Hi, the tyre shops we supply want a hand-held bead seater: an air tank that the fitter fills from the shop line, carries to the wheel and fires into the gap between a tubeless tyre and its rim, so that the bead jumps onto its seat. One person has to do it alone, with both hands on the tool, also when he fires. The force to fire it shouldn't be over 60 N, even on a full tank. From a 7 bar line it should store at least 75 litres of free air and throw it out within half a second. The gap is often only 25 mm, and the mouth has to go in.

Rate it for 10 bar. We sell in Europe, so the tank comes under EN 286-1. The fitter must be able to see the pressure, and overfilling must not be dangerous. Their hoses have series 20 couplers, and spares are on G1/4 threads, so stick to those. Keep it under 950 mm long and, if you can, under 6 kg. Each handle should stand a 250 N pull, with room for thin work gloves. It lives in unheated shops and hot vans, -20 to 70 °C, the air is wet, and it will fall off a bench now and then, say 0.8 m.

We're planning 4,000 a year and want to build it for about 70 euros. We're a metalworking shop, but we have no machine that reshapes tube, and only two people for assembly, so parts should find their own place.

---

**1. What one shot asks for**

75 litres of free air at 7 bar needs 75 / 7 = 10.7 L of tank. I make it about 12 L, which stores 84 litres. The outlet sets the speed. With a 26 mm bore (531 mm²) and choked flow, the time constant is 0.012 m³ / (0.000531 m² × 198 m/s) = 0.11 s. The useful charge should therefore leave in two or three tenths of a second, after losses. Every passage behind the outlet has to match that bore.

The other load cases are:
- 10 bar working and 15 bar proof pressure
- 250 N of pull on either handle, taken as lift
- a recoil that I take as 400 N on the front grip, still to be measured

**2. A tank that leaves room for the nozzle**

Neck, valve and nozzle take 360 mm in line. A slim 150 mm tank would need about 640 mm for 10.7 L, which makes 1,000 mm in all and breaks the length limit. At 186 mm across, the tank is 498 mm long and the tool 879 mm, drain cock included.

Flat ends would be simpler than dished ones. But a clamped flat disc at 10 bar sees 0.75 × 1 × 91² / t², so it needs nearly 7 mm to stay at 140 MPa, and weighs 1.4 kg. A dished head drawn from 2.5 mm sheet weighs 0.9 kg.

The shell is 2 mm mild steel, the least that EN 286-1 allows here. Its hoop stress is 1 × 92 / 2 = 46 MPa at 10 bar and 69 MPa at proof. So the rule sets the wall, not the stress. The heads start at 2.5 mm so that drawing leaves them above 2 mm.

Aluminium would be lighter, but dearer to buy and weld. The cost aim keeps the tank in steel.

Each head has a stepped rim that laps the shell by 6 mm and stops on its end. Two people can push the tank together without a length gauge, and the rim's edge takes the girth weld.

**3. Opening a large valve with a thumb**

I considered three valves:
- **A hand-turned ball valve** takes about as long to open as the whole shot lasts, and a hand must leave its grip.
- **A seat pushed open directly** has 660 mm² under pressure at 29 mm bore. That is 660 N at 10 bar.
- **A pilot-operated diaphragm** lets the tank's own air do the work. I choose this one.

Air bleeds behind the diaphragm and presses its pad on the seat. The button vents that space, and the pressure under the diaphragm's outer ring throws it open.

The lift is 6.5 mm. The pad is squeezed 0.5 mm on its seat, so 6 mm of gap remains: π × 29 × 6 = 547 mm², just more than the outlet bore. The web is moulded as a cone 3.5 mm deep and snaps through to the other side. A flat web over the same 10.5 mm span would have to stretch by 18 %. Nitrile with a nylon ply inside carries the pull.

**4. A pilot that outruns its bleed**

The bleed is a brass eyelet of 1.4 mm bore, 1.5 mm². Two 3 mm vents give 14 mm²; even if the turns in the path cost a third, about 9 mm² remains, six times the bleed.

The poppet's O-ring seals in a 6 mm throat. The thumb works against 28 N of air at 10 bar, 10 N of spring and the ring's friction, about 44 N in all. The button travels 4 mm.

**5. A mouth for a 25 mm gap**

A round tube of 26 mm bore would be 29 mm across with 1.5 mm walls, too thick for the gap. The nozzle starts round at 45 mm and flattens to 58 × 22 mm outside. Its mouth has 968 mm², so it doesn't throttle the outlet. We can't flatten tube, so it is two identical pressed halves, seam welded, on a turned spigot.

**6. Two hands against the kick**

A steel strap on the tank and a cross grip on the valve sit about 430 mm apart, and the thumb of the front hand reaches the button. The strap leaves 34 mm for the fingers. The grip leaves 31 mm over its bracket, and 27 mm over two bolt heads.

At 250 N in its middle, the 28 × 3 mm strap sees about 5.6 N m once its welded legs take their share: 5,600 / 42 = 133 MPa. The nylon grip sees about 40 MPa and its 4 mm steel bracket about 104 MPa.

**7. Threads that seal and aim**

Neck and spigot have R1 taper threads that wedge in the valve's parallel ports. With sealant they are tight over a range of turns, so the button can be brought round to the strap's side and the mouth set level. The neck ends flush inside the head, so water runs out when the tool is fired nozzle down.

**8. Filling, reading and relief**

These are bought, all on G1/4 in four welded bosses:
- a 55 mm gauge, 0 to 20 bar
- a quarter-turn fill valve with a series 20 plug
- a 10 bar safety valve with a pull ring
- a drain cock, in the middle of the rear head

Under the fill valve, a brass restrictor of 2 mm bore keeps the inflow below what the safety valve can pass.

O-rings, screws and the bleed eyelet are bought too.

**Making, at 4,000 a year**

- **Shell:** laser-cut from vessel steel P265S, rolled, seam welded.
- **Heads:** drawn from the same steel and trimmed. The front one gets a flat for each boss. Both are pierced afterwards.
- **Neck and spigot:** turned from thick tube.
- **Bosses:** cold-formed, the drain's cut to 9 mm, tapped after welding.
- **Strap and bracket:** laser-cut; the strap is then bent.
- **Valve body and cover:** die-cast aluminium, which suits the cost aim better than milling chambers from solid. It asks for draft and even walls. Only the joint faces, the seat, the diaphragm's recess and groove, and the holes are machined.
- **Diaphragm:** compression moulded round its ply and onto a pressed backing plate.
- **Pilot parts and restrictor:** turned from brass bar.
- **Springs:** coiled from stainless wire.
- **Grip:** injection moulded, cored from below.
- **Nozzle halves:** laser-cut and pressed.

**Assembly**

1. Weld the strap on the shell. Weld neck and three bosses in the front head and the drain's boss in the rear one, and tap the bosses.
2. Push on both heads and weld them. Water test at 15 bar, dry and coat.
3. Build the pilot: housing, poppet with its O-ring, spring, button.
4. Rivet the eyelet into the diaphragm's tab and lay the diaphragm in the valve body. Add spring, cover, bracket and four bolts, then screw in the pilot. Leak test.
5. Screw the valve on the neck, then fit safety valve, gauge, drain cock, restrictor, fill valve and plug. The restrictor's screwdriver has a collar that lets the blade only 10.5 mm into the boss, so it leaves the slot at the right depth.
6. Weld the nozzle to its spigot, coat it and screw it in. Bolt on the grip.

**Check against the brief**

The neck plate named below isn't in the model yet, and the tool can't be released without it.

- **75 litres stored at 7 bar:** met, 84 litres.
- **Out within half a second:** to be tested; estimated at two or three tenths.
- **60 N to fire, hands on the tool:** to be tested; about 44 N at 10 bar.
- **25 mm gap:** met, 22 mm at the mouth. The nozzle thickens behind it, so about the first 20 mm go in.
- **10 bar:** the shell has ample margin, 46 MPa against the 265 at which P265S yields. Beside the neck I estimate 160 MPa with the recoil on the grip, to be tested. The cast valve body and cover aren't calculated yet; their stress at 10 bar has to be worked out, then confirmed by a burst test.
- **EN 286-1:** the shell's wall is met, with sheet of plus tolerance only; the heads' is to be measured after drawing. Approval is to be tested. Shell and heads are of vessel steel P265S, ordered with a certificate, which plain S235 doesn't bring. The crown's radius is 186 mm, the most that is usual for a 186 mm tank; a 250 mm crown would save some 3 mm in each head, but is too flat.
- **Visible pressure:** met by the gauge.
- **Safe overfilling:** met by calculation. The safety valve opens at 10 bar, but it must also pass all that a stronger line can feed. From 15 bar, the most that the fill valve is rated for, that valve's 7 mm bore alone would let in some 7,300 L/min of free air. The restrictor's 2 mm bore lets in 3.14 mm² × 198 m/s × 16 = 10 L/s, or 600 L/min, and the safety valve is ordered for at least 700. Filling from 7 bar takes about half a minute.
- **Series 20 and G1/4:** met for the plug and the bought fittings. Valve and nozzle are on R1, because a G1/4 hole would choke the shot. Question to the buyer: is R1 acceptable there?
- **950 mm:** met, 879 mm, of which the drain cock and its boss take 22 mm.
- **6 kg:** missed, about 7.2 kg before the neck plate is added. Shell and heads alone are 5.3 kg at the walls chosen for the standard. Question to the buyer: is that acceptable, or should we price an aluminium tank?
- **250 N on each handle:** strap and bracket hold by calculation, with 133 and 104 MPa against the 235 at which S235 yields. The grip isn't shown to hold when hot: its 40 MPa must be compared with the strength of moist PA6-GF30 at 70 °C, and the bar thickened if that falls short. The grip's pull also bends the neck, with 250 × 0.122 = 31 N m, and the front head there is to be tested.
- **Gloves:** 27 mm at the tightest height. The pilot's hub stands some 5 mm behind the grip, so fingertips must pass beside it; to be tried with gloves.
- **-20 to 70 °C:** to be tested; nitrile and glass-filled nylon are chosen for it.
- **Wet air:** to be tested. Without a drain cock, water would leave only if the user fires nozzle down now and then, and what stays would rust the tank from inside. So there is a drain cock on a fourth G1/4 boss, flush inside the middle of the rear head, to be opened with the nozzle up. The drop tests must include a fall on it.
- **0.8 m fall:** missed, and a weak spot. A fall on the nozzle can dish the front head, which I estimate yields at about 70 N m on the neck. Such a tank must be scrapped. The head needs a plate welded on round the neck, stiff enough to stand this fall; its size has to come from drop tests, and it adds weight. A stiffer head passes the blow on, so the same tests must show that the neck's thread and the cast valve hold.
- **70 euros:** not costed. Steel tank, cast valve and bought fittings serve it, but parts, tooling and working hours must be priced at 4,000 a year before release.
- **No reshaped tube:** met.
- **Parts that find their own place:** partly missed. Heads, neck and bosses seat themselves, but the strap's place and the front head's angle need a fixture. Valve and nozzle must be turned on their taper threads until they face right, which needs a setting gauge. The restrictor has no stop in its boss and needs the screwdriver with a collar.

design.py (build123d, millimetres) builds the pieces and their assembly, and ends with product, the parts list, where each made piece names the folder of its shop programs. Its other words: bodies: what moves as one, the first standing still; joins: how the copies of a body hold; joints: a tree, each at 0 in the pose drawn; holds_by: the pair that keeps a setting, or hand, or load; stops: copies that meet at the end of a range; springs: their two ends; order: each copy with the way it comes from, and how far; show: about six seconds of the product at work; stands: false if it is held, hung or bolted down; bends: pressed aside as the other moves; yearly: how many are made in a year; spec: the ratings, loads, sizes and flows of such a product. Part 1 of 2:

FILE: design.py
"""Hand-held tyre bead seater, 12 L, 10 bar: a welded air tank, a pilot-operated diaphragm valve and a flat nozzle."""
from math import asin, cos, degrees, hypot, radians, sin, sqrt, tan

from build123d import *


UP, DOWN = (Align.CENTER, Align.CENTER, Align.MIN), (Align.CENTER, Align.CENTER, Align.MAX)

# Threads
R1, R1_PITCH, R1_CORE = 33.25, 2.309, 30.5  # ISO 7-1: Rp1 in the valve's ports, R1 on neck and spigot
R1_TAPER, R1_GAUGE, R1_USEFUL, R1_ENGAGED = 1 / 16, 10.4, 19.1, 15  # from the tip: hand tight, full thread for a stud one turn small, and wedged two turns past hand tight
R1_CUT = R1_USEFUL + R1_PITCH / 2  # the thread washes out over half a pitch more
G14, G14_PITCH, G14_CORE, G14_LEAD = 13.16, 1.337, 11.8, 0.9  # ISO 228 G1/4: bosses, fittings, pilot housing
EDGE = 0.4  # lead-in on small ends

# Tank: 12.1 L; at 10 bar about 46 MPa round the shell, 135 at the bosses' lands, and 160 beside the neck with the recoil on the grip
AXIS_HEIGHT = 112.4
TANK_R, SHELL_L = 93, 390
SHELL_T, HEAD_T = 2, 2.5  # EN 286-1 asks 2 at least, also after drawing: sheet with plus tolerance only
KNUCKLE_R, CROWN_R, SKIRT = 37, 186, 12  # the crown's radius is at most the tank's diameter
LAP, BELL, RAMP, BELL_PLAY, BELL_R = 6, 6.5, 3.5, 0.4, 4  # the stepped rim laps the shell, stops on its end and takes the girth weld
CROWN_Z = SKIRT - sqrt((CROWN_R - KNUCKLE_R) ** 2 - (TANK_R - KNUCKLE_R) ** 2)
HEAD_DEPTH = CROWN_Z + CROWN_R
FRONT_RIM = SHELL_L - LAP
HOLE_PLAY = 0.3

PIPE_D, PIPE_EDGE, RUN_OUT = 38, 1, 7.5  # the washout stays outside the port, and the threading tool clear of the shoulder
PIPE_BORE, PIPE_LEAD, PIPE_STUD = 26, 1.5, R1_ENGAGED + RUN_OUT
NECK_L, NECK_SKIRT_D, NECK_SKIRT_H = 30, 48, 4
NECK_PILOT, NECK_MOUTH = HEAD_T, 32  # flush inside: held nozzle down, the tank drains through the valve
NECK_X = FRONT_RIM + CROWN_Z + sqrt(CROWN_R**2 - ((PIPE_D + HOLE_PLAY) / 2) ** 2)

BOSS_TILT, BOSS_RADIUS, BOSS_RISE = 10, 66, 57.5  # the outer face's middle, from the tank's axis and the head's rim
BOSS_ANGLES = (0, 180, 270)  # gauge, fill valve, and the safety valve behind the neck
BOSS_AF, BOSS_HEX, BOSS_SKIRT_D, BOSS_SEAT = 21, 4.5, 24.5, 6.5
BOSS_D, BOSS_L = 19, 16  # room for a fitting's stud and the restrictor
DRAIN_BOSS_L = BOSS_SEAT + HEAD_T  # flush inside: held nozzle up, the tank drains through the cock
DRAIN_RISE = BOSS_SEAT + CROWN_Z + sqrt(CROWN_R**2 - ((BOSS_D + HOLE_PLAY) / 2) ** 2)  # its outer face, from the rear head's rim
LAND_D, LAND_H, LAND_FLANK, LAND_R, LAND_BLEND = 30, 20, 30, 4.5, 3  # a flat is pressed up in the head under each boss

STRAP_X, STRAP_L, STRAP_W, STRAP_T = 130, 162, 28, 3
STRAP_H, STRAP_LEAN, STRAP_R = 37, 18, 4

# Main valve: x along the pipe, z toward the button. Tank air bleeds behind the diaphragm and holds the pad on the seat;
# the button vents it through 9 mm2 against the bleed's 1.5, and the air under the outer ring throws the pad open.
VALVE_L, PORT_W, PORT_H, PORT_EDGE, PORT_ROUND, PORT_LEAN = 120, 50, 42, 3, 20.5, 10
VALVE_X = NECK_X + NECK_L + VALVE_L / 2
PORT_TAP, PORT_BORE, DUCT_FLARE = 26, 29.5, 14  # the stud's 19.1 of full thread and the tap's lead of 3 pitches, then 1.5 pitches of bore
PORT_FLOOR = VALVE_L / 2 - PORT_BORE
CORE_SKIN, CORE_R, CORE_L = 2, 2, 21  # the ports' thick corners are cored out, a full wall clear of the thread
PARTING, FLANGE_Z, WALL, DRAFT, ROOT_R, EAR_Z = 18, 26, 3.5, 2, 1.5, 12.5
FLANGE_R, BOLT_R, EAR_R, EAR_BLEND = 43, 46, 8.5, 6
BOLT_ANGLES = (45, 135, 225, 315)
BLEED_R, BLEED_ANGLE = 44.5, 157
GROOVE_W, GROOVE_H, GROOVE_SKEW, CHANNEL_H, FLUTE_R = 4, 4, 12, 4.5, 3
EYELET_D, EYELET_WALL, EYELET_HEAD, EYELET_HOLE, ROLL_D, ROLL_H = 2, 0.3, 3, 1.8, 2.8, 0.7  # DIN 7340, rolled over; it keeps the bleed open in the squeezed rim
CHAMBER_R, BOWL_ROUND, SEAT_BORE, SEAT_D, SEAT_Z = 36, 12, 29, 36, 19
RECESS_R, RECESS_H, RIM_T, TAB_R, TAB_BLEND = 41, 2, 2.3, 6.5, 4
GLAND_W, GLAND_H, BEAD_W, BEAD_H = 3, 4, 2, 4.7  # the rim's bead hooks into a groove all round and is squeezed by 15 %
LIFT = 6.5
MEMBRANE_T, MEMBRANE_PLAY, PAD_D, PAD_T, PAD_SQUEEZE, CUP_D = 2, 0.8, 40, 2, 0.5, 48
PLY_T, PLY_EDGE = 0.3, 2  # its edge lies so far inside the recess
PLATE_D, PLATE_T, PLATE_R, PIP_R, PIP_H = 46, 2, 3, 7, 2
MEMBRANE_Z = SEAT_Z - PAD_SQUEEZE + PAD_T
RIM_Z = FLANGE_Z - RECESS_H - MEMBRANE_Z  # the web is moulded as a cone this deep, so that the lift doesn't stretch the ply
PLATE_Z = MEMBRANE_Z + MEMBRANE_T
SPRING_Z = PLATE_Z + PLATE_T

COVER_T, DOME_R, DOME_H, HUB_D, HUB_H, HUB_BLEND, M6_CLEAR = 7, 34, 12.5, 26, 24, 4.5, 6.6
CEILING, CEILING_R, POCKET_D, POCKET_H = 9, 27, 18, 15
BACK_R, BACK_H = 28, 3.2  # the cone that the lifted web lies on
STOP_H = SPRING_Z + PLATE_R + LIFT + 0.1 - FLANGE_Z
HUB_SEAL_D, HUB_SEAL_H = 16.8, 1.2  # for an O-ring 13 x 1.5
CLOSING_SPRING = dict(wire=1.3, outer=16.5, active_coils=3, free_length=24, fitted_length=FLANGE_Z + POCKET_H - SPRING_Z)

# Pilot valve: z from the housing's shoulder; about 38 N on the button at 8 bar and 44 at 10.
# The poppet's O-ring seals in the throat. The vents leave below the wall that guides the stem, and the spring lies above it.
PILOT_Z = FLANGE_Z + HUB_H
PILOT_AF, PILOT_H, BUTTON_D, BUTTON_H, BUTTON_R = 19, 18, 16.5, 6, 1
PILOT_THREAD, PILOT_RELIEF_D, PILOT_RELIEF_L = 9, 11.2, 2
THROAT_D, THROAT_TOP, THROAT_MOUTH, THROAT_LEAD, VENT_D, VENT_Z = 6, 4.5, 6.7, 1, 3, 2.5
GUIDE_D, GUIDE_FLOOR, STEM_HOLE, GUIDE_PLAY, BREATHER_D, BREATHER_Z = 10, 7, 4, 0.08, 1.5, 8
TRAVEL, SHANK_L, SOCKET_D, SOCKET_H, BUTTON_TAP, BUTTON_DRILL = 4, 9, 8, 5.5, 6.5, 7.5
POPPET_D, POPPET_H, SLOT_W, SLOT_H, STUD_D, STUD_L = 9.5, 2.5, 1, 1, 3, 5.5
PLUG_D, PLUG_L, SEAL_D, SEAL_Z, SEAL_W = 5.8, 3.2, 3.6, 0.5, 2  # the groove takes an O-ring 3.5 x 1.5, squeezed by a fifth
STUD_PITCH, STUD_RELIEF_D, STUD_RELIEF_L = 0.5, 2.3, 1.2
SHANK_D, STEM_D = GUIDE_D - GUIDE_PLAY, STEM_HOLE - GUIDE_PLAY
BUTTON_Z = PILOT_H + TRAVEL - SHANK_L
STEM_L = PILOT_THREAD + BUTTON_Z + SOCKET_H
BUTTON_SPRING = dict(wire=0.8, outer=7.5, active_coils=5, free_length=15.5, fitted_length=BUTTON_Z + SOCKET_H - GUIDE_FLOOR)

# Cross grip
GRIP_X = BOLT_R * cos(radians(BOLT_ANGLES[0]))
GRIP_L, GRIP_W, GRIP_H, GRIP_BOLTS, GRIP_END_R, GRIP_EDGE = 166, 28, 43, 142, 22, 2.5
ARCH_L, ARCH_H, ARCH_R, WELL_W, WELL_Z, M8_CLEAR = 119, 31, 9, 20, 12, 9
GRIP_WALL, GRIP_RIB, GRIP_CELLS, GRIP_DRAFT = 3, 2, 5, 1
BRACKET_L, BRACKET_W, BRACKET_T, BRACKET_CORNER, BRACKET_CUT_R = 164, 24, 4, 3, 35.5
BRACKET_Z = FLANGE_Z + COVER_T
GRIP_Z = BRACKET_Z + BRACKET_T

# Nozzle
SPIGOT_L, COLLAR_L, COLLAR_D, NOZZLE_D, NOZZLE_L, NOZZLE_ROUND, MOUTH_W = 14, 16, 46, 45, 180, 7, 58
MOUTH_H, NOZZLE_T, SPIGOT_PLUG, SPIGOT_MOUTH, ROOT_GAP = 22, 1.5, 6, 38, 0.15
SPIGOT_PLUG_D = NOZZLE_D - 2 * NOZZLE_T - HOLE_PLAY
SPIGOT_X = VALVE_X + VALVE_L / 2
NOZZLE_X = SPIGOT_X + SPIGOT_L + COLLAR_L

# Bought fittings: z from the boss's face
FITTING_THREAD, FITTING_BORE = 10, 7
GAUGE_D, GAUGE_C, GAUGE_AF, GAUGE_BACK, GAUGE_FRONT, GAUGE_SWEEP, DIAL_R = 55, 36, 15, 10, 18, 260, 23
DIAL_Z, DIAL_T, DIAL_SCREWS, POINTER_Z = GAUGE_FRONT - 6, 1, ((-4, -14), (4, -14)), 2.5
BEZEL_R, WINDOW_R, WINDOW_T, WINDOW_Z = DIAL_R - 0.5, DIAL_R + 1, 1, GAUGE_FRONT - 2.5
FILL_BALL_Z, FILL_L, FILL_ROLL, LEVER_Z, LEVER_L, LEVER_POSE = 12, 30.5, 45, 18, 39, 12
PLUG_Z = FILL_L + 2
SAFETY_L, RING_D, RING_WIRE = 32, 16, 1.4
DRAIN_THREAD, DRAIN_L = 8, 16
RESTRICTOR_BORE, RESTRICTOR_L, RESTRICTOR_DEPTH = 2, 5, FITTING_THREAD + 0.5  # not bought; it passes 600 L/min from a 15 bar line, less than the safety valve


def polar(radius, angle):
    return Vector(radius * cos(radians(angle)), radius * sin(radians(angle)))


def turned(*points):
    """A solid of revolution about z through (radius, z) points."""
    with BuildPart() as solid:
        with BuildSketch(Plane.XZ):
            Polygon(*points, align=None)
        revolve(axis=Axis.Z)
    return solid.part


def hexagon(af, low, high):
    """A hexagon about z whose corners are chamfered at 30 degrees on top."""
    with BuildPart() as nut:
        with BuildSketch(Plane.XY.offset(low)):
            RegularPolygon(af / 2, 6, major_radius=False)
        extrude(amount=high - low)
        edge = af / 2 - 0.2
        add(turned((0, low), (af * 0.6, low), (af * 0.6, high - (af * 0.6 - edge) * tan(radians(30))), (edge, high), (0, high)), mode=Mode.INTERSECT)
    return nut.part


def make_ring(outer, bore, height):
    with BuildPart() as ring:
        Cylinder(outer / 2, height, align=UP)
        Cylinder(bore / 2, height, align=UP, mode=Mode.SUBTRACT)
    return ring.part


# Tank


def make_shell():
    # Rolled from sheet; the seam is butt welded at the back and dressed flush where the heads lap it
    return make_ring(2 * TANK_R, 2 * (TANK_R - SHELL_T), SHELL_L)


def head_form(inset):
    """The solid inside a head's outer face, less inset; it runs on past the rim at z = 0."""
    bell = TANK_R + HEAD_T + BELL_PLAY
    with BuildPart() as form:
        with BuildSketch(Plane.XZ):
            with BuildLine():
                FilletPolyline((bell, -SKIRT), (bell, BELL), (TANK_R, BELL + RAMP), (TANK_R, SKIRT), radius=BELL_R)
                knuckle = CenterArc((TANK_R - KNUCKLE_R, SKIRT), KNUCKLE_R, 0, 90 - degrees(asin((TANK_R - KNUCKLE_R) / (CROWN_R - KNUCKLE_R))))
                mirror(about=Plane.YZ)
                ThreePointArc(knuckle @ 1, (0, HEAD_DEPTH), (-(knuckle @ 1).X, (knuckle @ 1).Y))
                Line((-bell, -SKIRT), (bell, -SKIRT))
            make_face()
            if inset:
                offset(amount=-inset)
            split(bisect_by=Plane.YZ)
        revolve(axis=Axis.Z)
    return form.part


BOSS_PLACES = [Rot(0, 0, angle) * Pos(BOSS_RADIUS, 0, BOSS_RISE) * Rot(0, BOSS_TILT, 0) for angle in BOSS_ANGLES]


def front_form(inset):
    """The head's form with a land for each boss."""
    with BuildPart() as land:
        with BuildSketch(Plane.XZ) as side:
            with Locations((0, -BOSS_SEAT)):
                Trapezoid(LAND_D + 2 * LAND_H * tan(radians(LAND_FLANK)), LAND_H, 90 - LAND_FLANK, align=(Align.CENTER, Align.MAX))
            fillet(side.vertices().group_by(Axis.Y)[-1], LAND_R)
            if inset:
                offset(amount=-inset)
            split(bisect_by=Plane.YZ)
        revolve(axis=Axis.Z)
    with BuildPart() as form:
        add(head_form(inset))
        with Locations(*BOSS_PLACES):
            add(land.part)
        fillet(form.edges().filter_by(GeomType.BSPLINE), LAND_BLEND + inset)
    return form.part


def make_head(form):
    with BuildPart() as head:
        add(form(0))
        add(form(HEAD_T), mode=Mode.SUBTRACT)
        split(bisect_by=Plane.XY)
    return head.part


def make_rear_head():
    with BuildPart() as head:
        add(make_head(head_form))
        Cylinder((BOSS_D + HOLE_PLAY) / 2, 2 * HEAD_DEPTH, align=UP, mode=Mode.SUBTRACT)  # for the drain's boss
    return head.part


def make_front_head():
    with BuildPart() as head:
        add(make_head(front_form))
        Cylinder((PIPE_D + HOLE_PLAY) / 2, 2 * HEAD_DEPTH, align=UP, mode=Mode.SUBTRACT)
        with Locations(*BOSS_PLACES):
            Cylinder((BOSS_D + HOLE_PLAY) / 2, BOSS_L, align=DOWN, mode=Mode.SUBTRACT)
    return head.part


# The R1 stud: diameter, and how far back from the tip. It is drawn plain at the gauge diameter; the full-profile insert cuts the 1:16 taper, crests too.
R1_STUD = [(R1 - 2 * PIPE_LEAD, 0), (R1, PIPE_LEAD), (R1, PIPE_STUD), (PIPE_D - 2 * PIPE_EDGE, PIPE_STUD), (PIPE_D, PIPE_STUD + PIPE_EDGE)]


def make_neck():
    """Its skirt sits on the front head at z = 0 and is welded round."""
    tip = NECK_L + R1_ENGAGED
    return turned((PIPE_BORE / 2, tip), *[(d / 2, tip - back) for d, back in R1_STUD], (PIPE_D / 2, NECK_SKIRT_H), (NECK_SKIRT_D / 2, PIPE_EDGE), (NECK_SKIRT_D / 2, 0),
                  (PIPE_D / 2, 0), (PIPE_D / 2, -NECK_PILOT), (NECK_MOUTH / 2, -NECK_PILOT), (PIPE_BORE / 2, NECK_PILOT * 2))


def make_boss(length=BOSS_L):
    """A weld boss, tapped G1/4; its outer face is z = 0, and its skirt sits on the head's land."""
    with BuildPart() as boss:
        add(turned((0, -BOSS_HEX), (BOSS_SKIRT_D / 2, -BOSS_HEX), (BOSS_SKIRT_D / 2, -BOSS_SEAT), (BOSS_D / 2, -BOSS_SEAT), (BOSS_D / 2, 1 - length), (BOSS_D / 2 - 1, -length), (0, -length)))
        add(hexagon(BOSS_AF, -BOSS_HEX, 0))
        Cylinder(G14 / 2, length, align=DOWN, mode=Mode.SUBTRACT)
    return boss.part


def make_drain_boss():
    """The same boss, cut short so that no water stands round it."""
    return make_boss(DRAIN_BOSS_L)


def make_restrictor():
    """Screwed into the fill boss, under the fill valve; its slotted end is z = 0."""
    with BuildPart() as restrictor:
        add(turned((0, 0), (G14 / 2 - G14_LEAD, 0), (G14 / 2, -G14_LEAD), (G14 / 2, G14_LEAD - RESTRICTOR_L), (G14 / 2 - G14_LEAD, -RESTRICTOR_L), (0, -RESTRICTOR_L)))
        Cylinder(RESTRICTOR_BORE / 2, RESTRICTOR_L, align=DOWN, mode=Mode.SUBTRACT)
        Box(2 * G14, 1.5, 1.5, align=DOWN, mode=Mode.SUBTRACT)
    return restrictor.part


STRAP_FOOT = STRAP_L / 2 + STRAP_H * tan(radians(STRAP_LEAN)) - STRAP_T / cos(radians(STRAP_LEAN))  # where a leg's inner face meets the shell
STRAP_LEG = Plane((STRAP_FOOT, 0, TANK_R), (0, 1, 0), (cos(radians(STRAP_LEAN)), 0, sin(radians(STRAP_LEAN))))


def make_strap():
    """A bent strip whose ends are cut to the shell's curve; the tank's axis is x."""
    top, foot = TANK_R + STRAP_H, TANK_R - 2 * STRAP_T
    spread = (top - foot) * tan(radians(STRAP_LEAN))
    with BuildPart() as strap:
        for inset, mode in ((0, Mode.ADD), (STRAP_T, Mode.SUBTRACT)):
            with BuildSketch(Plane.XZ) as side:
                Polygon((-STRAP_L / 2 - spread, foot), (STRAP_L / 2 + spread, foot), (STRAP_L / 2, top), (-STRAP_L / 2, top), align=None)
                fillet(side.vertices().group_by(Axis.Y)[-1], STRAP_R + STRAP_T)
                if inset:
                    offset(amount=-inset)
            extrude(amount=STRAP_W / 2, both=True, mode=mode)
        split(bisect_by=Plane.XY.offset(foot + STRAP_T))
        with BuildSketch(STRAP_LEG):
            with Locations((0, -TANK_R)):
                Circle(TANK_R)
        saddle = extrude(amount=2 * STRAP_T, both=True, mode=Mode.SUBTRACT)
        mirror(saddle, about=Plane.YZ, mode=Mode.SUBTRACT)
    return strap.part


# Main valve

BOLTS = [polar(BOLT_R, angle) for angle in BOLT_ANGLES]
BLEED = polar(BLEED_R, BLEED_ANGLE)


def blend(sketch, radius, reach):
    """Rounds the corners of an outline that lie on the circle of radius reach."""
    return fillet([v for v in sketch.vertices() if abs(hypot(v.X, v.Y) - reach) < 0.01 and abs(v.Y) > 0.01], radius)


def flange_outline():
    """Four bolt ears; one is drawn out into the lobe that houses the bleed."""
    ear = BOLTS[1]
    with BuildSketch() as outline:
        Circle(FLANGE_R)
        with Locations(BOLTS[0], *BOLTS[2:]):
            Circle(EAR_R)
        SlotCenterPoint((ear + BLEED) / 2, ear, 2 * EAR_R)
        add(blend(outline, EAR_BLEND, FLANGE_R), mode=Mode.REPLACE)
    return outline.sketch


def membrane_outline(play):
    """A disc with the tab that carries the bleed hole."""
    with BuildSketch() as outline:
        Circle(RECESS_R - play)
        SlotCenterPoint(BLEED / 2, BLEED, 2 * (TAB_R - play))
        add(blend(outline, TAB_BLEND + play, RECESS_R - play), mode=Mode.REPLACE)
    return outline.sketch


def rim_band(play, width):
    """A band along the diaphragm's outline."""
    return membrane_outline(play) - membrane_outline(play + width)


FLUTE, COVER_GROOVE = (BLEED + polar(BLEED_R - reach, BLEED_ANGLE + 180 + skew) for reach, skew in ((CHAMBER_R - 1.5, -GROOVE_SKEW), (CEILING_R, GROOVE_SKEW)))


def bleed_groove(end):
    """From the bleed hole to the chamber; the body's and the cover's grooves part, so that the rubber stays supported."""
    with BuildSketch() as groove:
        SlotCenterPoint((BLEED + end) / 2, BLEED, GROOVE_W)
    return groove.sketch

def valve_room(stock):
    """The ring chamber and the seat's bore, with stock on the seat."""
    floor, seat, top, slope = WALL - PORT_H / 2, SEAT_Z + stock, FLANGE_Z + stock, tan(radians(DRAFT))
    duct = PIPE_BORE / 2 + WALL
    with BuildPart() as room:
        with Locations((0, 0, floor)):
            Cone(CHAMBER_R - (FLANGE_Z - floor) * slope, CHAMBER_R + (top - FLANGE_Z) * slope, top - floor, align=UP)
        fillet(room.edges().group_by(Axis.Z)[0], BOWL_ROUND - WALL)
        add(turned((0, floor), (SEAT_D / 2 + (SEAT_Z - floor) * slope, floor), (SEAT_D / 2, seat), (0, seat)), mode=Mode.SUBTRACT)
        fillet(room.edges().group_by(Axis.Z)[0].sort_by(SortBy.RADIUS)[0], ROOT_R)
        with BuildSketch(Plane.YZ.offset(SEAT_D / 2)) as bridge:  # the outlet duct crosses the ring chamber, and flares to keep a full wall round the port's bore
            with Locations((0, duct)):
                Trapezoid(2 * (duct + (PORT_H - duct) * slope), PORT_H, 90 - DRAFT, align=(Align.CENTER, Align.MAX))
            fillet(bridge.vertices().group_by(Axis.Y)[-1], duct - 1)
        extrude(amount=-SEAT_D / 2, mode=Mode.SUBTRACT)
        extrude(bridge.sketch, FLANGE_R - SEAT_D / 2, taper=-DUCT_FLARE, mode=Mode.SUBTRACT)
        with BuildSketch(Plane.XZ) as bore:
            Polygon((0, floor), (SEAT_BORE / 2 - (seat - floor) * slope * 0.75, floor), (SEAT_BORE / 2, seat), (0, seat), align=None)
            fillet(bore.vertices().group_by(Axis.Y)[0].sort_by(Axis.X)[-1], ROOT_R)
        revolve(axis=Axis.Z)
        with Locations(FLUTE):  # a flute feeds the bleed from the inlet
            Cone(FLUTE_R - top * slope, FLUTE_R, top, align=UP)
    return room.part


def port_section():
    with BuildSketch() as port:
        Trapezoid(PORT_W, PORT_H, 90 - PORT_LEAN, rotation=180)
        fillet(port.vertices().group_by(Axis.Y)[0], PORT_ROUND)
        fillet(port.vertices().group_by(Axis.Y)[-1], PORT_EDGE)
    return port.sketch


def valve_outside(stock):
    """The casting's outside, with stock on the flange and on both port faces."""
    slope = tan(radians(DRAFT))
    with BuildPart() as body:
        extrude(Pos(0, 0, PARTING) * flange_outline(), FLANGE_Z - PARTING + stock, taper=DRAFT)
        with Locations((0, 0, -PORT_H / 2)):
            Cone(CHAMBER_R + WALL - (FLANGE_Z + PORT_H / 2) * slope, CHAMBER_R + WALL - (FLANGE_Z - PARTING) * slope, PARTING + PORT_H / 2, align=UP)
        fillet(body.edges().group_by(Axis.Z)[0], BOWL_ROUND)
        fillet(body.edges().filter_by_position(Axis.Z, PARTING - 0.1, PARTING + 0.1).sort_by(SortBy.LENGTH)[-1], ROOT_R)
        with BuildSketch(Plane.XY.offset(PARTING)):  # the ears are deeper round their threads
            for bolt in BOLTS:
                SlotCenterPoint(bolt * 0.85, bolt, 13)
        extrude(amount=EAR_Z - PARTING, taper=DRAFT)
        extrude(Plane.YZ * port_section(), VALVE_L / 2 + stock, both=True)
        with BuildSketch(Plane.XY.offset(-PORT_H / 2)):  # cored out under the outlet duct, to a full wall short of the port's bore
            with Locations(((SEAT_BORE / 2 + PORT_FLOOR - WALL) / 2, 0)), GridLocations(0, PIPE_BORE - 2, 1, 2):
                SlotOverall(PORT_FLOOR - WALL - SEAT_BORE / 2, 6)
        extrude(amount=7, taper=2 * DRAFT, mode=Mode.SUBTRACT)
    return body.part


PORTS = {side: Pos(side * VALVE_L / 2, 0, 0) * Rot(0, side * 90, 0) for side in (-1, 1)}  # inlet and outlet

def port_cores(side):
    """What a slide leaves besides the port's bore: the outlet's passage to the seat's bore, and a pocket in each thick corner."""
    slope = tan(radians(1.5))
    mouth = PIPE_BORE / 2 + (PORT_FLOOR - SEAT_BORE / 2) * slope
    with BuildPart() as cores:
        if side > 0:  # the inlet's bore opens straight into the ring chamber
            add(PORTS[side] * turned((0, -PORT_BORE), (mouth, -PORT_BORE), (mouth - PORT_FLOOR * slope, -VALVE_L / 2), (0, -VALVE_L / 2)))
        with BuildSketch(Plane.YZ.offset(side * (VALVE_L / 2 + 1))) as corners:
            add(port_section())
            offset(amount=-CORE_SKIN)
            Circle(R1 / 2 + WALL, mode=Mode.SUBTRACT)
            fillet([v for v in corners.vertices() if hypot(v.X, v.Y) < R1 / 2 + WALL + 0.01], CORE_R)
        extrude(amount=-side * (CORE_L + 1), taper=1.5)
    return cores.part


def make_valve_body():
    with BuildPart() as body:
        add(valve_outside(0))
        add(valve_room(0), mode=Mode.SUBTRACT)
        extrude(Pos(0, 0, FLANGE_Z) * bleed_groove(FLUTE), -CHANNEL_H, taper=4, mode=Mode.SUBTRACT)
        extrude(Pos(0, 0, FLANGE_Z) * membrane_outline(0), -RECESS_H, mode=Mode.SUBTRACT)
        extrude(Pos(0, 0, FLANGE_Z) * rim_band(0, GLAND_W), GLAND_H, dir=(0, 0, -1), mode=Mode.SUBTRACT)
        for side, place in PORTS.items():
            add(port_cores(side), mode=Mode.SUBTRACT)
            with Locations(place):
                Cylinder(R1 / 2, PORT_TAP, align=DOWN, mode=Mode.SUBTRACT)
                Cylinder(R1_CORE / 2, PORT_BORE, align=DOWN, mode=Mode.SUBTRACT)
        with Locations(Pos(0, 0, EAR_Z)), Locations(*BOLTS):
            Cylinder(3, FLANGE_Z - EAR_Z, align=UP, mode=Mode.SUBTRACT)  # tapped M6
    return body.part


def cover_casting(stock):
    """The cover before it is drilled, with stock on its joint face and on the hub."""
    slope = tan(radians(3))
    with BuildPart() as cover:
        extrude(flange_outline(), COVER_T, taper=DRAFT)
        fillet(cover.edges().group_by(Axis.Z)[-1], 1)
        if stock:
            extrude(flange_outline(), -stock)
        with BuildSketch(Plane.XZ) as dome:
            Polygon((0, COVER_T - 1), (DOME_R + 1.3, COVER_T - 1), (DOME_R + 1.3, COVER_T), (DOME_R + 0.3, COVER_T), (DOME_R, DOME_H), (HUB_D / 2 + (HUB_H - DOME_H) * slope, DOME_H),
                    (HUB_D / 2 - stock * slope, HUB_H + stock), (0, HUB_H + stock), align=None)
            for radius, (r, z) in ((0.8, (DOME_R + 0.3, COVER_T)), (2, (DOME_R, DOME_H)), (HUB_BLEND, (HUB_D / 2, DOME_H))):
                fillet(dome.vertices().sort_by_distance((r, z, 0))[0], radius)
        revolve(axis=Axis.Z)
        with BuildSketch(Plane.XZ) as room:  # the pilot chamber and the spring's pocket
            Polygon((0, -1), (CHAMBER_R + (CHAMBER_R - BACK_R) / BACK_H, -1), (BACK_R, BACK_H), (CEILING_R, CEILING), (POCKET_D / 2 + 0.4, CEILING), (POCKET_D / 2, POCKET_H), (0, POCKET_H), align=None)
            fillet([v for v in room.vertices() if 0 < v.Y < POCKET_H - 1], ROOT_R)
            fillet(room.vertices().group_by(Axis.Y)[-1].sort_by(Axis.X)[-1], 0.6)
        revolve(axis=Axis.Z, mode=Mode.SUBTRACT)
        with Locations((0, 0, STOP_H)), PolarLocations(PLATE_D / 2 - 1, 4):  # the lift stops
            Cone(2.5, 3.5, 2, align=UP)
        groove = extrude(Pos(0, 0, -1) * bleed_groove(COVER_GROOVE), GROOVE_H + 1, taper=5, mode=Mode.PRIVATE)
        add(groove.fillet(0.8, groove.edges().group_by(Axis.Z)[-1]), mode=Mode.SUBTRACT)
    return cover.part


def make_valve_cover():
    with BuildPart() as cover:
        add(cover_casting(0))
        with Locations(*BOLTS):
            Cylinder(M6_CLEAR / 2, COVER_T, align=UP, mode=Mode.SUBTRACT)
        with Locations((0, 0, HUB_H)):
            Cylinder(G14 / 2, HUB_H, align=DOWN, mode=Mode.SUBTRACT)
            Cylinder(HUB_SEAL_D / 2, HUB_SEAL_H, align=DOWN, mode=Mode.SUBTRACT)
    return cover.part


def membrane_form(web, rim, base):
    """All between the plane base and the diaphragm's underside, raised by web and rim: a flat middle, a cone that snaps through, a flat rim."""
    return turned((0, base), (0, web), (CUP_D / 2, web), (CHAMBER_R - 1.5, RIM_Z + web), (CHAMBER_R - 0.5, RIM_Z + rim), (2 * CHAMBER_R, RIM_Z + rim), (2 * CHAMBER_R, base))


def plate_form(inset, top):
    """The solid inside the backing plate's outer face, less inset, up to top."""
    with BuildPart() as form:
        with Locations((0, 0, inset)):
            Cylinder(PLATE_D / 2 - inset, top - inset, align=UP)
        fillet(form.edges().group_by(Axis.Z)[0], PLATE_R + PLATE_T - inset)
        with Locations((0, 0, PIP_H - PIP_R)):
            Sphere(PIP_R + inset, mode=Mode.SUBTRACT)
        fillet(form.edges().group_by(Axis.Z)[0].sort_by(SortBy.RADIUS)[0], 2 * PLATE_T - inset)
    return form.part


def make_backing_plate():
    """Carries the rubber over the seat; its pip centres the spring, and its raised rim meets the cover's stops."""
    with BuildPart() as plate:
        add(plate_form(0, 10))
        add(plate_form(PLATE_T, 10), mode=Mode.SUBTRACT)
        split(bisect_by=Plane.XY.offset(PLATE_T + PLATE_R), keep=Keep.BOTTOM)
    return plate.part


PLY_Z = (MEMBRANE_T - PLY_T) / 2


def ply_outline():
    """A notch in its tab locates it on the mould's bleed pin."""
    with BuildSketch() as outline:
        add(membrane_outline(PLY_EDGE))
        SlotCenterPoint(polar(BLEED_R + TAB_R, BLEED_ANGLE), BLEED, EYELET_HOLE, mode=Mode.SUBTRACT)
    return outline.sketch


def make_ply():
    """Nylon fabric in the middle of the rubber, from bead to bead: it carries the web's pull."""
    with BuildPart() as ply:
        extrude(ply_outline(), LIFT)
        add(membrane_form(PLY_Z + PLY_T, PLY_Z + PLY_T, -1), mode=Mode.INTERSECT)
        add(membrane_form(PLY_Z, PLY_Z, -1), mode=Mode.SUBTRACT)
    return ply.part


def make_diaphragm():
    """Moulded in one with its seat pad and bead, round the ply, and vulcanised to the backing plate."""
    with BuildPart() as bead:
        extrude(Pos(0, 0, RIM_Z + RIM_T - BEAD_H) * rim_band(MEMBRANE_PLAY, BEAD_W), BEAD_H - RIM_T, dir=(0, 0, 1))
        fillet(bead.edges().group_by(Axis.Z)[0], 0.8)
    with BuildPart() as membrane:
        extrude(membrane_outline(MEMBRANE_PLAY), LIFT)
        add(membrane_form(MEMBRANE_T, RIM_T, -1), mode=Mode.INTERSECT)
        add(membrane_form(0, 0, -1), mode=Mode.SUBTRACT)
        Cylinder(PAD_D / 2, PAD_T, align=DOWN)
        Cylinder(CUP_D / 2, MEMBRANE_T + PLATE_T + PLATE_R, align=UP)
        fillet(membrane.edges().filter_by_position(Axis.Z, MEMBRANE_T - 0.01, MEMBRANE_T + 0.01), 1)
        add(bead.part)
        add([Pos(0, 0, MEMBRANE_T) * plate_form(0, 10), make_ply()], mode=Mode.SUBTRACT)
        with Locations(BLEED):
            Cylinder(EYELET_HOLE / 2, LIFT, align=UP, mode=Mode.SUBTRACT)
    return membrane.part


def make_spring(wire, outer, fitted_length, **_):
    return make_ring(outer, outer - 2 * wire, fitted_length)


# Pilot valve


def make_pilot_housing():
    with BuildPart() as housing:
        add(hexagon(PILOT_AF, 0, PILOT_H))
        add(turned((0, 0), (PILOT_RELIEF_D / 2, 0), (PILOT_RELIEF_D / 2, -PILOT_RELIEF_L), (G14 / 2, -PILOT_RELIEF_L), (G14 / 2, G14_LEAD - PILOT_THREAD), (G14 / 2 - G14_LEAD, -PILOT_THREAD), (0, -PILOT_THREAD)))
        with Locations((0, 0, -PILOT_THREAD)):
            Cylinder(STEM_HOLE / 2, PILOT_THREAD + PILOT_H, align=UP, mode=Mode.SUBTRACT)
            Cylinder(THROAT_D / 2, PILOT_THREAD + THROAT_TOP, align=UP, mode=Mode.SUBTRACT)
            Cone(THROAT_MOUTH / 2, THROAT_D / 2, THROAT_LEAD, align=UP, mode=Mode.SUBTRACT)  # leads the O-ring in
        with Locations((0, 0, GUIDE_FLOOR)):
            Cylinder(GUIDE_D / 2, PILOT_H, align=UP, mode=Mode.SUBTRACT)
        with Locations(Pos(0, 0, VENT_Z) * Rot(90, 0, 0)):
            Cylinder(VENT_D / 2, 2 * PILOT_AF, mode=Mode.SUBTRACT)
        with Locations(Pos(0, 0, BREATHER_Z) * Rot(90, 0, 0)):  # the spring's room breathes
            Cylinder(BREATHER_D / 2, PILOT_AF, align=DOWN, mode=Mode.SUBTRACT)
    return housing.part


def make_poppet():
    """Its head lands on the housing at z = 0, and is slotted to hold it while the button is screwed on the M3 stud."""
    stud, tip = STEM_L + STUD_RELIEF_L, STEM_L + STUD_L
    with BuildPart() as poppet:
        add(turned((0, -POPPET_H), (POPPET_D / 2, -POPPET_H), (POPPET_D / 2, 0), (PLUG_D / 2, 0), (PLUG_D / 2, PLUG_L), (STEM_D / 2, PLUG_L + 1), (STEM_D / 2, STEM_L),
                   (STUD_RELIEF_D / 2, STEM_L), (STUD_RELIEF_D / 2, stud), (STUD_D / 2, stud), (STUD_D / 2, tip - EDGE), (STUD_D / 2 - EDGE, tip), (0, tip)))
        add(Pos(0, 0, SEAL_Z) * make_ring(POPPET_D, SEAL_D, SEAL_W), mode=Mode.SUBTRACT)
        with Locations((0, 0, -POPPET_H)):
            Box(2 * POPPET_D, SLOT_W, SLOT_H, align=UP, mode=Mode.SUBTRACT)
    return poppet.part


def make_button():
    with BuildPart() as button:
        add(turned((0, 0), (SHANK_D / 2 - EDGE, 0), (SHANK_D / 2, EDGE), (SHANK_D / 2, SHANK_L), (BUTTON_D / 2, SHANK_L), (BUTTON_D / 2, SHANK_L + BUTTON_H), (0, SHANK_L + BUTTON_H)))
        fillet(button.edges().group_by(Axis.Z)[-1], BUTTON_R)
        Cylinder(SOCKET_D / 2, SOCKET_H, align=UP, mode=Mode.SUBTRACT)  # for the spring
        with Locations((0, 0, SOCKET_H)):
            Cylinder(STUD_D / 2, BUTTON_TAP, align=UP, mode=Mode.SUBTRACT)
            Cylinder((STUD_D - STUD_PITCH) / 2, BUTTON_DRILL, align=UP, mode=Mode.SUBTRACT)
    return button.part


# Cross grip: y along it


def make_bracket():
    """Lies on the cover's two front ears, cut out round the dome."""
    with BuildPart() as bracket:
        with BuildSketch() as plan:
            Rectangle(BRACKET_W, BRACKET_L)
            with Locations((-GRIP_X, 0)):
                Circle(BRACKET_CUT_R, mode=Mode.SUBTRACT)
            fillet(plan.vertices(), BRACKET_CORNER)
            with GridLocations(0, 2 * BOLTS[0].Y, 1, 2):
                Circle(M6_CLEAR / 2, mode=Mode.SUBTRACT)
            with GridLocations(0, GRIP_BOLTS, 1, 2):
                Circle(M8_CLEAR / 2, mode=Mode.SUBTRACT)
        extrude(amount=BRACKET_T)
    return bracket.part


def grip_arch():
    """The room for the fingers."""
    with BuildPart() as arch:
        with BuildSketch(Plane.YZ) as side:
            Trapezoid(ARCH_L, ARCH_H, 86.5, align=(Align.CENTER, Align.MIN))
            fillet(side.vertices().group_by(Axis.Y)[-1], ARCH_R)
        extrude(amount=2 * GRIP_W, both=True)
    return arch.part


def make_grip():
    inside, cell = GRIP_W - 2 * GRIP_WALL, (ARCH_L - GRIP_WALL + GRIP_RIB) / GRIP_CELLS
    foot = (GRIP_L - ARCH_L) / 2
    with BuildPart() as grip:
        with BuildSketch():
            Rectangle(GRIP_W, GRIP_L)
        extrude(amount=GRIP_H, taper=GRIP_DRAFT)
        fillet(grip.edges().filter_by(Axis.X).group_by(Axis.Z)[-1], GRIP_END_R)
        fillet([e for e in grip.edges() if abs(e.center().X) > 1 and e.center().Z > 1], GRIP_EDGE)
        add(grip_arch(), mode=Mode.SUBTRACT)
        with BuildSketch(Plane.XY.offset(GRIP_H - GRIP_WALL)):  # the bar is cored from below, between ribs
            with GridLocations(0, cell, 1, GRIP_CELLS):
                RectangleRounded(inside - 2 * GRIP_H * tan(radians(GRIP_DRAFT)), cell - GRIP_RIB - 0.5, 1.5)
        extrude(amount=WELL_Z + GRIP_WALL - GRIP_H, taper=-GRIP_DRAFT, mode=Mode.SUBTRACT)
        fillet(grip.edges().filter_by_position(Axis.Z, GRIP_H - GRIP_WALL - 0.01, GRIP_H - GRIP_WALL + 0.01), 0.8)
        with BuildSketch(Plane.XY.offset(WELL_Z)):  # the bolts' wells, open to the ends
            with GridLocations(0, GRIP_BOLTS + WELL_W, 1, 2):
                RectangleRounded(WELL_W, 2 * WELL_W, 3)
        for well in extrude(amount=GRIP_H, taper=-GRIP_DRAFT, mode=Mode.PRIVATE).solids():
            add(well.fillet(1, well.edges().group_by(Axis.Z)[0]), mode=Mode.SUBTRACT)
        with BuildSketch():  # the feet are cored round the bolts' bosses
            with GridLocations(0, GRIP_L - foot, 1, 2):
                RectangleRounded(inside, foot - 2 * GRIP_WALL + 1, 2)
        extrude(amount=WELL_Z - GRIP_WALL, taper=GRIP_DRAFT, mode=Mode.SUBTRACT)
        with GridLocations(0, GRIP_BOLTS, 1, 2):
            Cone(M8_CLEAR / 2 + GRIP_WALL - 0.2, M8_CLEAR / 2 + GRIP_WALL, WELL_Z - 1, align=UP)
            Cone(M8_CLEAR / 2 + 0.2, M8_CLEAR / 2, WELL_Z, align=UP, mode=Mode.SUBTRACT)
    return grip.part


# Nozzle


SPIGOT_BORE = [(SPIGOT_MOUTH, SPIGOT_L + COLLAR_L + SPIGOT_PLUG), (SPIGOT_MOUTH, SPIGOT_L + COLLAR_L / 2), (PIPE_BORE, 0), (PIPE_BORE, -R1_ENGAGED)]  # diameter, z


def make_spigot():
    """The valve's face is z = 0; the nozzle is welded to the collar."""
    collar, plug = SPIGOT_L + COLLAR_L, SPIGOT_PLUG_D / 2
    return turned(*[(d / 2, back - R1_ENGAGED) for d, back in R1_STUD], (PIPE_D / 2, SPIGOT_L), (COLLAR_D / 2 - PIPE_EDGE, SPIGOT_L), (COLLAR_D / 2, SPIGOT_L + PIPE_EDGE), (COLLAR_D / 2, collar),
                  (plug, collar), (plug, collar + SPIGOT_PLUG - EDGE), (plug - EDGE, collar + SPIGOT_PLUG), *[(d / 2, z) for d, z in SPIGOT_BORE])


def nozzle_form(inset):
    """The solid inside the nozzle's outer face, less inset: round at the root, flattened toward the mouth at the same girth."""
    with BuildPart() as form:
        for x, wide, high in ((0, NOZZLE_D + 0.1, NOZZLE_D), (NOZZLE_ROUND, NOZZLE_D + 0.1, NOZZLE_D), (NOZZLE_L, MOUTH_W, MOUTH_H)):
            with BuildSketch(Plane.YZ.offset(x)):
                SlotOverall(wide - 2 * inset, high - 2 * inset)
        loft(ruled=True)
    return form.part


def make_nozzle_half():
    # No machine here flattens a tube: two pressed halves are seam welded on a mandrel and dressed flush
    with BuildPart() as half:
        add(nozzle_form(0))
        add(nozzle_form(NOZZLE_T), mode=Mode.SUBTRACT)
        split(bisect_by=Plane.XY.offset(ROOT_GAP / 2))
    return half.part


# Bought fittings

DIAL = Plane((0, 0, GAUGE_C), (1, 0, 0), (0, -1, 0))


def g14_stud(top=0, length=FITTING_THREAD):
    """A G1/4 stud from z = top down into its port."""
    return turned((0, top), (G14 / 2, top), (G14 / 2, G14_LEAD - length), (G14 / 2 - G14_LEAD, -length), (0, -length))


def make_gauge_stem():
    with BuildPart() as stem:
        add(g14_stud(1))
        with BuildSketch(Plane.XY.offset(1)):
            RectangleRounded(GAUGE_AF + 1, GAUGE_AF, 3)
        extrude(amount=GAUGE_C / 2)
        with Locations(DIAL.location):
            Cylinder(GAUGE_D / 2 - 2.5, 2 * GAUGE_AF, mode=Mode.SUBTRACT)
        Cylinder(1.5, FITTING_THREAD, align=DOWN, mode=Mode.SUBTRACT)
    return stem.part


def make_gauge_case():
    # The works inside are left undrawn
    with BuildPart() as case:
        add(turned((0, -GAUGE_BACK), (GAUGE_D / 2 - 2.5, -GAUGE_BACK), (GAUGE_D / 2 - 2.5, DIAL_Z), (GAUGE_D / 2, DIAL_Z), (GAUGE_D / 2, GAUGE_FRONT), (DIAL_R + 1, GAUGE_FRONT), (BEZEL_R, WINDOW_Z + WINDOW_T + 0.5),
                   (BEZEL_R, DIAL_Z + DIAL_T), (DIAL_R, DIAL_Z + DIAL_T), (DIAL_R, DIAL_Z), (0, DIAL_Z)))
        fillet(case.edges().group_by(Axis.Z)[0] + case.edges().group_by(Axis.Z)[-1].sort_by(SortBy.RADIUS)[-1:], 2.5)
        add(Pos(0, 0, WINDOW_Z) * make_gauge_window(), mode=Mode.SUBTRACT)  # the bezel is rolled over it
        with Locations((0, 0, DIAL_Z)), Locations(*DIAL_SCREWS):
            Cylinder(1, 4, align=DOWN, mode=Mode.SUBTRACT)
    return case.part


def make_gauge_window():
    with BuildPart() as window:
        Cylinder(WINDOW_R, WINDOW_T, align=UP)
    return window.part

def make_gauge_dial():
    """0 to 20 bar outside and 0 to 2 MPa inside: a tick each half bar, a longer one each bar, a bold one each 4."""
    with BuildPart() as dial:
        Cylinder(DIAL_R, DIAL_T, align=UP)
        with BuildSketch(Plane.XY.offset(DIAL_T)):
            for count, length, width in ((41, 2.5, 0.5), (21, 4, 0.5), (6, 5, 0.9)):
                with PolarLocations(14.5, count, 90 - GAUGE_SWEEP / 2, GAUGE_SWEEP, endpoint=True):
                    Rectangle(length, width)
        extrude(amount=-0.6, mode=Mode.SUBTRACT)
        with Locations((0, 0), *DIAL_SCREWS):
            Cylinder(1, DIAL_T, align=UP, mode=Mode.SUBTRACT)
    return dial.part


def make_dial_screw():
    with BuildPart() as screw:
        Cylinder(2, 1.3, align=UP)
        fillet(screw.edges().group_by(Axis.Z)[-1], 0.6)
        with Locations((0, 0, 0.5)), PolarLocations(0, 2, 45, 180):
            Box(2.6, 0.6, 1, align=UP, mode=Mode.SUBTRACT)
        Cylinder(1, 3, align=DOWN)
    return screw.part


def make_gauge_pointer():
    with BuildPart() as pointer:
        with BuildSketch(Plane.XY.offset(POINTER_Z)):
            Circle(2.6)
            with Locations(Rot(0, 0, GAUGE_SWEEP / 2)):
                Polygon((-1.5, -11), (1.5, -11), (0.2, 18), (-0.2, 18), align=None)
        extrude(amount=0.5)
        Cylinder(0.95, POINTER_Z, align=UP)
    return pointer.part


STEM = Plane((0, 0, FILL_BALL_Z), (1, 0, 0), (0, -1, 0))  # the fill valve's stem is this plane's z


def make_fill_body():
    with BuildPart() as body:
        add(g14_stud(2))
        add(turned((0, 2), (8.5, 2), (9.5, 3), (9.5, 4.5), (8.2, 5.5), (8.2, 18), (9.9, 19.5), (9.9, 21.5), (8.5, 22.5), (0, 22.5)))
        add(hexagon(17, 22.5, FILL_L))
        with Locations(STEM.location):
            Cylinder(4.5, LEVER_Z - 0.2, align=UP)
            with Locations((-4.5, 3, 0), Pos(3, -4.5, 0) * Rot(0, 0, 90)):
                Box(4.5, 2, LEVER_Z - 3, align=UP)  # the lever's stops
            Cylinder(2.6, LEVER_Z, align=UP, mode=Mode.SUBTRACT)
            Sphere(6.1, mode=Mode.SUBTRACT)
        Cylinder(FITTING_BORE / 2, 2 * FILL_L, mode=Mode.SUBTRACT)
        with Locations((0, 0, FILL_L)):
            Cylinder(G14 / 2, FITTING_THREAD, align=DOWN, mode=Mode.SUBTRACT)
    return body.part


def make_fill_ball():
    """Ball and stem, drawn shut."""
    with BuildPart() as ball:
        Sphere(6)
        Cylinder(2.5, LEVER_Z + 6.5, align=UP)
        with Locations((0, 0, LEVER_Z)), GridLocations(0, 5.6, 1, 2):
            Box(6, 2, 1.5, align=UP, mode=Mode.SUBTRACT)  # flats for the lever
        with Locations(Rot(0, 90, 0)):
            Cylinder(FITTING_BORE / 2, FILL_L, mode=Mode.SUBTRACT)
    return ball.part

def make_fill_lever():
    with BuildPart() as lever:
        with BuildSketch():
            Circle(2.5)
            Rectangle(6, 3.6, mode=Mode.INTERSECT)
        eye = extrude(amount=1.5, mode=Mode.PRIVATE)
        with BuildSketch():
            RectangleRounded(14, 11, 3)
            Rectangle(15, 8, align=(Align.MIN, Align.CENTER))
        extrude(amount=1.5)
        with Locations((-6.25, 0, 0)):
            Box(1.5, 4, 6, align=DOWN)  # the tab that meets the stops
        add(eye, mode=Mode.SUBTRACT)
    return lever.part


def make_fill_sleeve():
    """The vinyl sleeve on the lever's end, cranked away from the pipe."""
    with BuildPart() as sleeve:
        for x, wide, high, rise in ((7, 13, 4.5, 0.75), (15, 13, 4.5, 0.75), (23, 10.5, 4.5, 4), (LEVER_L - 6, 11, 4.5, 4.5), (LEVER_L - 2, 8.5, 4, 4.5), (LEVER_L, 4, 2, 4.5)):
            with BuildSketch(Plane.YZ.offset(x)), Locations((0, rise)):
                SlotOverall(wide, high)
        loft(ruled=True)
        Box(15, 7.92, 1.5, align=(Align.MIN, Align.CENTER, Align.MIN), mode=Mode.SUBTRACT)  # tight on the lever
    return sleeve.part


def make_plug():
    """Asian series 20 coupling plug: nose 11, collars 13."""
    with BuildPart() as plug:
        add(g14_stud())
        add(hexagon(14, 0, 7.5))
        add(turned((0, 7.5), (6.5, 7.5), (6.5, 12), (5, 13.5), (5, 15), (6.5, 16), (6.5, 18.5), (5, 20), (5, 21), (5.5, 22), (5.5, 30.5), (5, 31.5), (0, 31.5)))
        Cylinder(FITTING_BORE / 2, 80, mode=Mode.SUBTRACT)
    return plug.part


def make_safety_valve():
    with BuildPart() as valve:
        add(g14_stud())
        add(hexagon(17, 0, 7))
        add(turned((0, 7), (7, 7), (7, SAFETY_L - 8), (5.5, SAFETY_L - 6.5), (2, SAFETY_L - 6.5), (2, SAFETY_L), (0, SAFETY_L)))
        Cylinder(3, FITTING_THREAD, align=DOWN, mode=Mode.SUBTRACT)
        with Locations(Pos(0, 0, 11) * Rot(90, 0, 0)):
            Cylinder(2, 20, mode=Mode.SUBTRACT)  # blow-off holes
        with Locations(Pos(0, 0, SAFETY_L - 2.5) * Rot(90, 0, 0)):
            Cylinder(1.1, 20, mode=Mode.SUBTRACT)
    return valve.part


def make_drain_cock():
    # Drawn shut; the seat inside is left undrawn
    with BuildPart() as cock:
        add(g14_stud(0, DRAIN_THREAD))
        add(hexagon(17, 0, 7))
        add(turned((0, 7), (4, 7), (4, 9), (7, 9), (7, DRAIN_L - 1), (6, DRAIN_L), (0, DRAIN_L)))
        Cylinder(2.5, DRAIN_THREAD, align=DOWN, mode=Mode.SUBTRACT)
        with Locations(Pos(0, 0, 4) * Rot(90, 0, 0)):
            Cylinder(1.25, 20, mode=Mode.SUBTRACT)  # outlets
    return cock.part


# Standard parts


def make_o_ring(bore, cord):
    with BuildPart() as ring:
        Torus((bore + cord) / 2, cord / 2)
    return ring.part


def make_bolt(d, length, af, head):
    with BuildPart() as bolt:
        Cylinder(d / 2, length, align=DOWN)
        chamfer(bolt.edges().group_by(Axis.Z)[0], 0.6)
        add(hexagon(af, 0, head))
    return bolt.part


def make_nut(d, af, height):
    with BuildPart() as nut:
        add(hexagon(af, 0, height))
        Cylinder(d / 2, height, align=UP, mode=Mode.SUBTRACT)
    return nut.part


def make_eyelet():
    """As set: its flange lies under the diaphragm's tab, and its end is rolled down on top."""
    bore, top = EYELET_D / 2 - EYELET_WALL, RECESS_H + ROLL_H
    return turned((bore, top), (ROLL_D / 2, top), (ROLL_D / 2, RECESS_H), (EYELET_D / 2, RECESS_H), (EYELET_D / 2, 0), (EYELET_HEAD / 2, 0), (EYELET_HEAD / 2, -EYELET_WALL), (bore, -EYELET_WALL))


# Places. TOOL has x along the tank, y toward the gauge and z toward the handles.
TOOL = Pos(0, 0, AXIS_HEIGHT) * Rot(90, 0, 0)
FORWARD = Rot(0, 90, 0) * Rot(0, 0, 90)
REAR_HEAD = TOOL * Pos(LAP, 0, 0) * Rot(0, -90, 0)
DRAIN_BOSS = REAR_HEAD * Pos(0, 0, DRAIN_RISE)
FRONT_HEAD = TOOL * Pos(FRONT_RIM, 0, 0) * FORWARD
GAUGE_BOSS, FILL_BOSS, SAFETY_BOSS = (FRONT_HEAD * place for place in BOSS_PLACES)
GAUGE = GAUGE_BOSS * Rot(0, 0, 180)
GAUGE_FACE = GAUGE * DIAL.location
FILL = FILL_BOSS * Rot(0, 0, FILL_ROLL)
FILL_STEM = FILL * STEM.location * Rot(0, 0, LEVER_POSE)
VALVE = TOOL * Pos(VALVE_X, 0, 0)
PILOT = VALVE * Pos(0, 0, PILOT_Z)
GRIP = VALVE * Pos(GRIP_X, 0, GRIP_Z)
GRIP_HOLES = [GRIP * Pos(0, side * GRIP_BOLTS / 2, 0) for side in (1, -1)]

if __name__ == "__main__":
    boss, half, nut = make_boss(), make_nozzle_half(), make_nut(8, 13, 6.8)
    cover_bolt, grip_bolt, washer = make_bolt(6, 20, 10, 4), make_bolt(8, 30, 13, 5.3), make_ring(16, 8.4, 1.6)
    assembly = Compound(children=[
        TOOL * FORWARD * make_shell(),  # Shell-1
        REAR_HEAD * make_rear_head(),  # Rear head-1
        FRONT_HEAD * make_front_head(),  # Front head-1
        TOOL * Pos(NECK_X, 0, 0) * FORWARD * make_neck(),  # Neck-1
        *[place * boss for place in (GAUGE_BOSS, FILL_BOSS, SAFETY_BOSS)],  # Boss
        DRAIN_BOSS * make_drain_boss(),  # Drain boss-1
        FILL_BOSS * Pos(0, 0, -RESTRICTOR_DEPTH) * make_restrictor(),  # Restrictor-1
        TOOL * Pos(STRAP_X, 0, 0) * make_strap(),  # Strap handle-1
        VALVE * make_valve_body(),  # Valve body-1
        VALVE * Pos(0, 0, FLANGE_Z) * make_valve_cover(),  # Valve cover-1
        *[VALVE * Pos(at.X, at.Y, GRIP_Z if at.X > 0 else BRACKET_Z) * cover_bolt for at in BOLTS],  # Cover bolt
        VALVE * Pos(0, 0, MEMBRANE_Z) * make_diaphragm(),  # Diaphragm-1
        VALVE * Pos(0, 0, MEMBRANE_Z) * make_ply(),  # Diaphragm ply-1
        VALVE * Pos(0, 0, PLATE_Z) * make_backing_plate(),  # Backing plate-1
        VALVE * Pos(BLEED.X, BLEED.Y, FLANGE_Z - RECESS_H) * make_eyelet(),  # Bleed eyelet-1
        VALVE * Pos(0, 0, SPRING_Z) * make_spring(**CLOSING_SPRING),  # Closing spring-1
        PILOT * Pos(0, 0, -HUB_SEAL_H / 2) * make_o_ring(13, 1.5),  # Housing O-ring-1
        PILOT * make_pilot_housing(),  # Pilot housing-1
        PILOT * Pos(0, 0, -PILOT_THREAD) * make_poppet(),  # Poppet-1
        PILOT * Pos(0, 0, SEAL_Z + SEAL_W / 2 - PILOT_THREAD) * make_o_ring(3.5, 1.5),  # Poppet O-ring-1
        PILOT * Pos(0, 0, GUIDE_FLOOR) * make_spring(**BUTTON_SPRING),  # Button spring-1
        PILOT * Pos(0, 0, BUTTON_Z) * make_button(),  # Button-1
        GRIP * Pos(0, 0, -BRACKET_T) * make_bracket(),  # Grip bracket-1
        GRIP * make_grip(),  # Grip-1
        *[place * Pos(0, 0, WELL_Z) * washer for place in GRIP_HOLES],  # Grip washer
        *[place * Pos(0, 0, WELL_Z + 1.6) * grip_bolt for place in GRIP_HOLES],  # Grip bolt
        *[place * Pos(0, 0, -BRACKET_T) * Rot(180, 0, 0) * nut for place in GRIP_HOLES],  # Grip nut
        TOOL * Pos(SPIGOT_X, 0, 0) * FORWARD * make_spigot(),  # Spigot-1
        *[TOOL * Pos(NOZZLE_X, 0, 0) * Rot(turn, 0, 0) * half for turn in (0, 180)],  # Nozzle half
        GAUGE * make_gauge_stem(),  # Gauge stem-1
        GAUGE_FACE * make_gauge_case(),  # Gauge case-1
        GAUGE_FACE * Pos(0, 0, DIAL_Z) * make_gauge_dial(),  # Gauge dial-1
        *[GAUGE_FACE * Pos(x, y, DIAL_Z + DIAL_T) * make_dial_screw() for x, y in DIAL_SCREWS],  # Dial screw
        GAUGE_FACE * Pos(0, 0, DIAL_Z) * make_gauge_pointer(),  # Gauge pointer-1
        GAUGE_FACE * Pos(0, 0, WINDOW_Z) * make_gauge_window(),  # Gauge window-1
        FILL * make_fill_body(),  # Fill valve body-1
        FILL_STEM * make_fill_ball(),  # Fill valve ball-1
        FILL_STEM * Pos(0, 0, LEVER_Z) * make_fill_lever(),  # Fill valve lever-1
        FILL_STEM * Pos(0, 0, LEVER_Z + 1.5) * make_nut(5, 8, 4),  # Fill valve nut-1
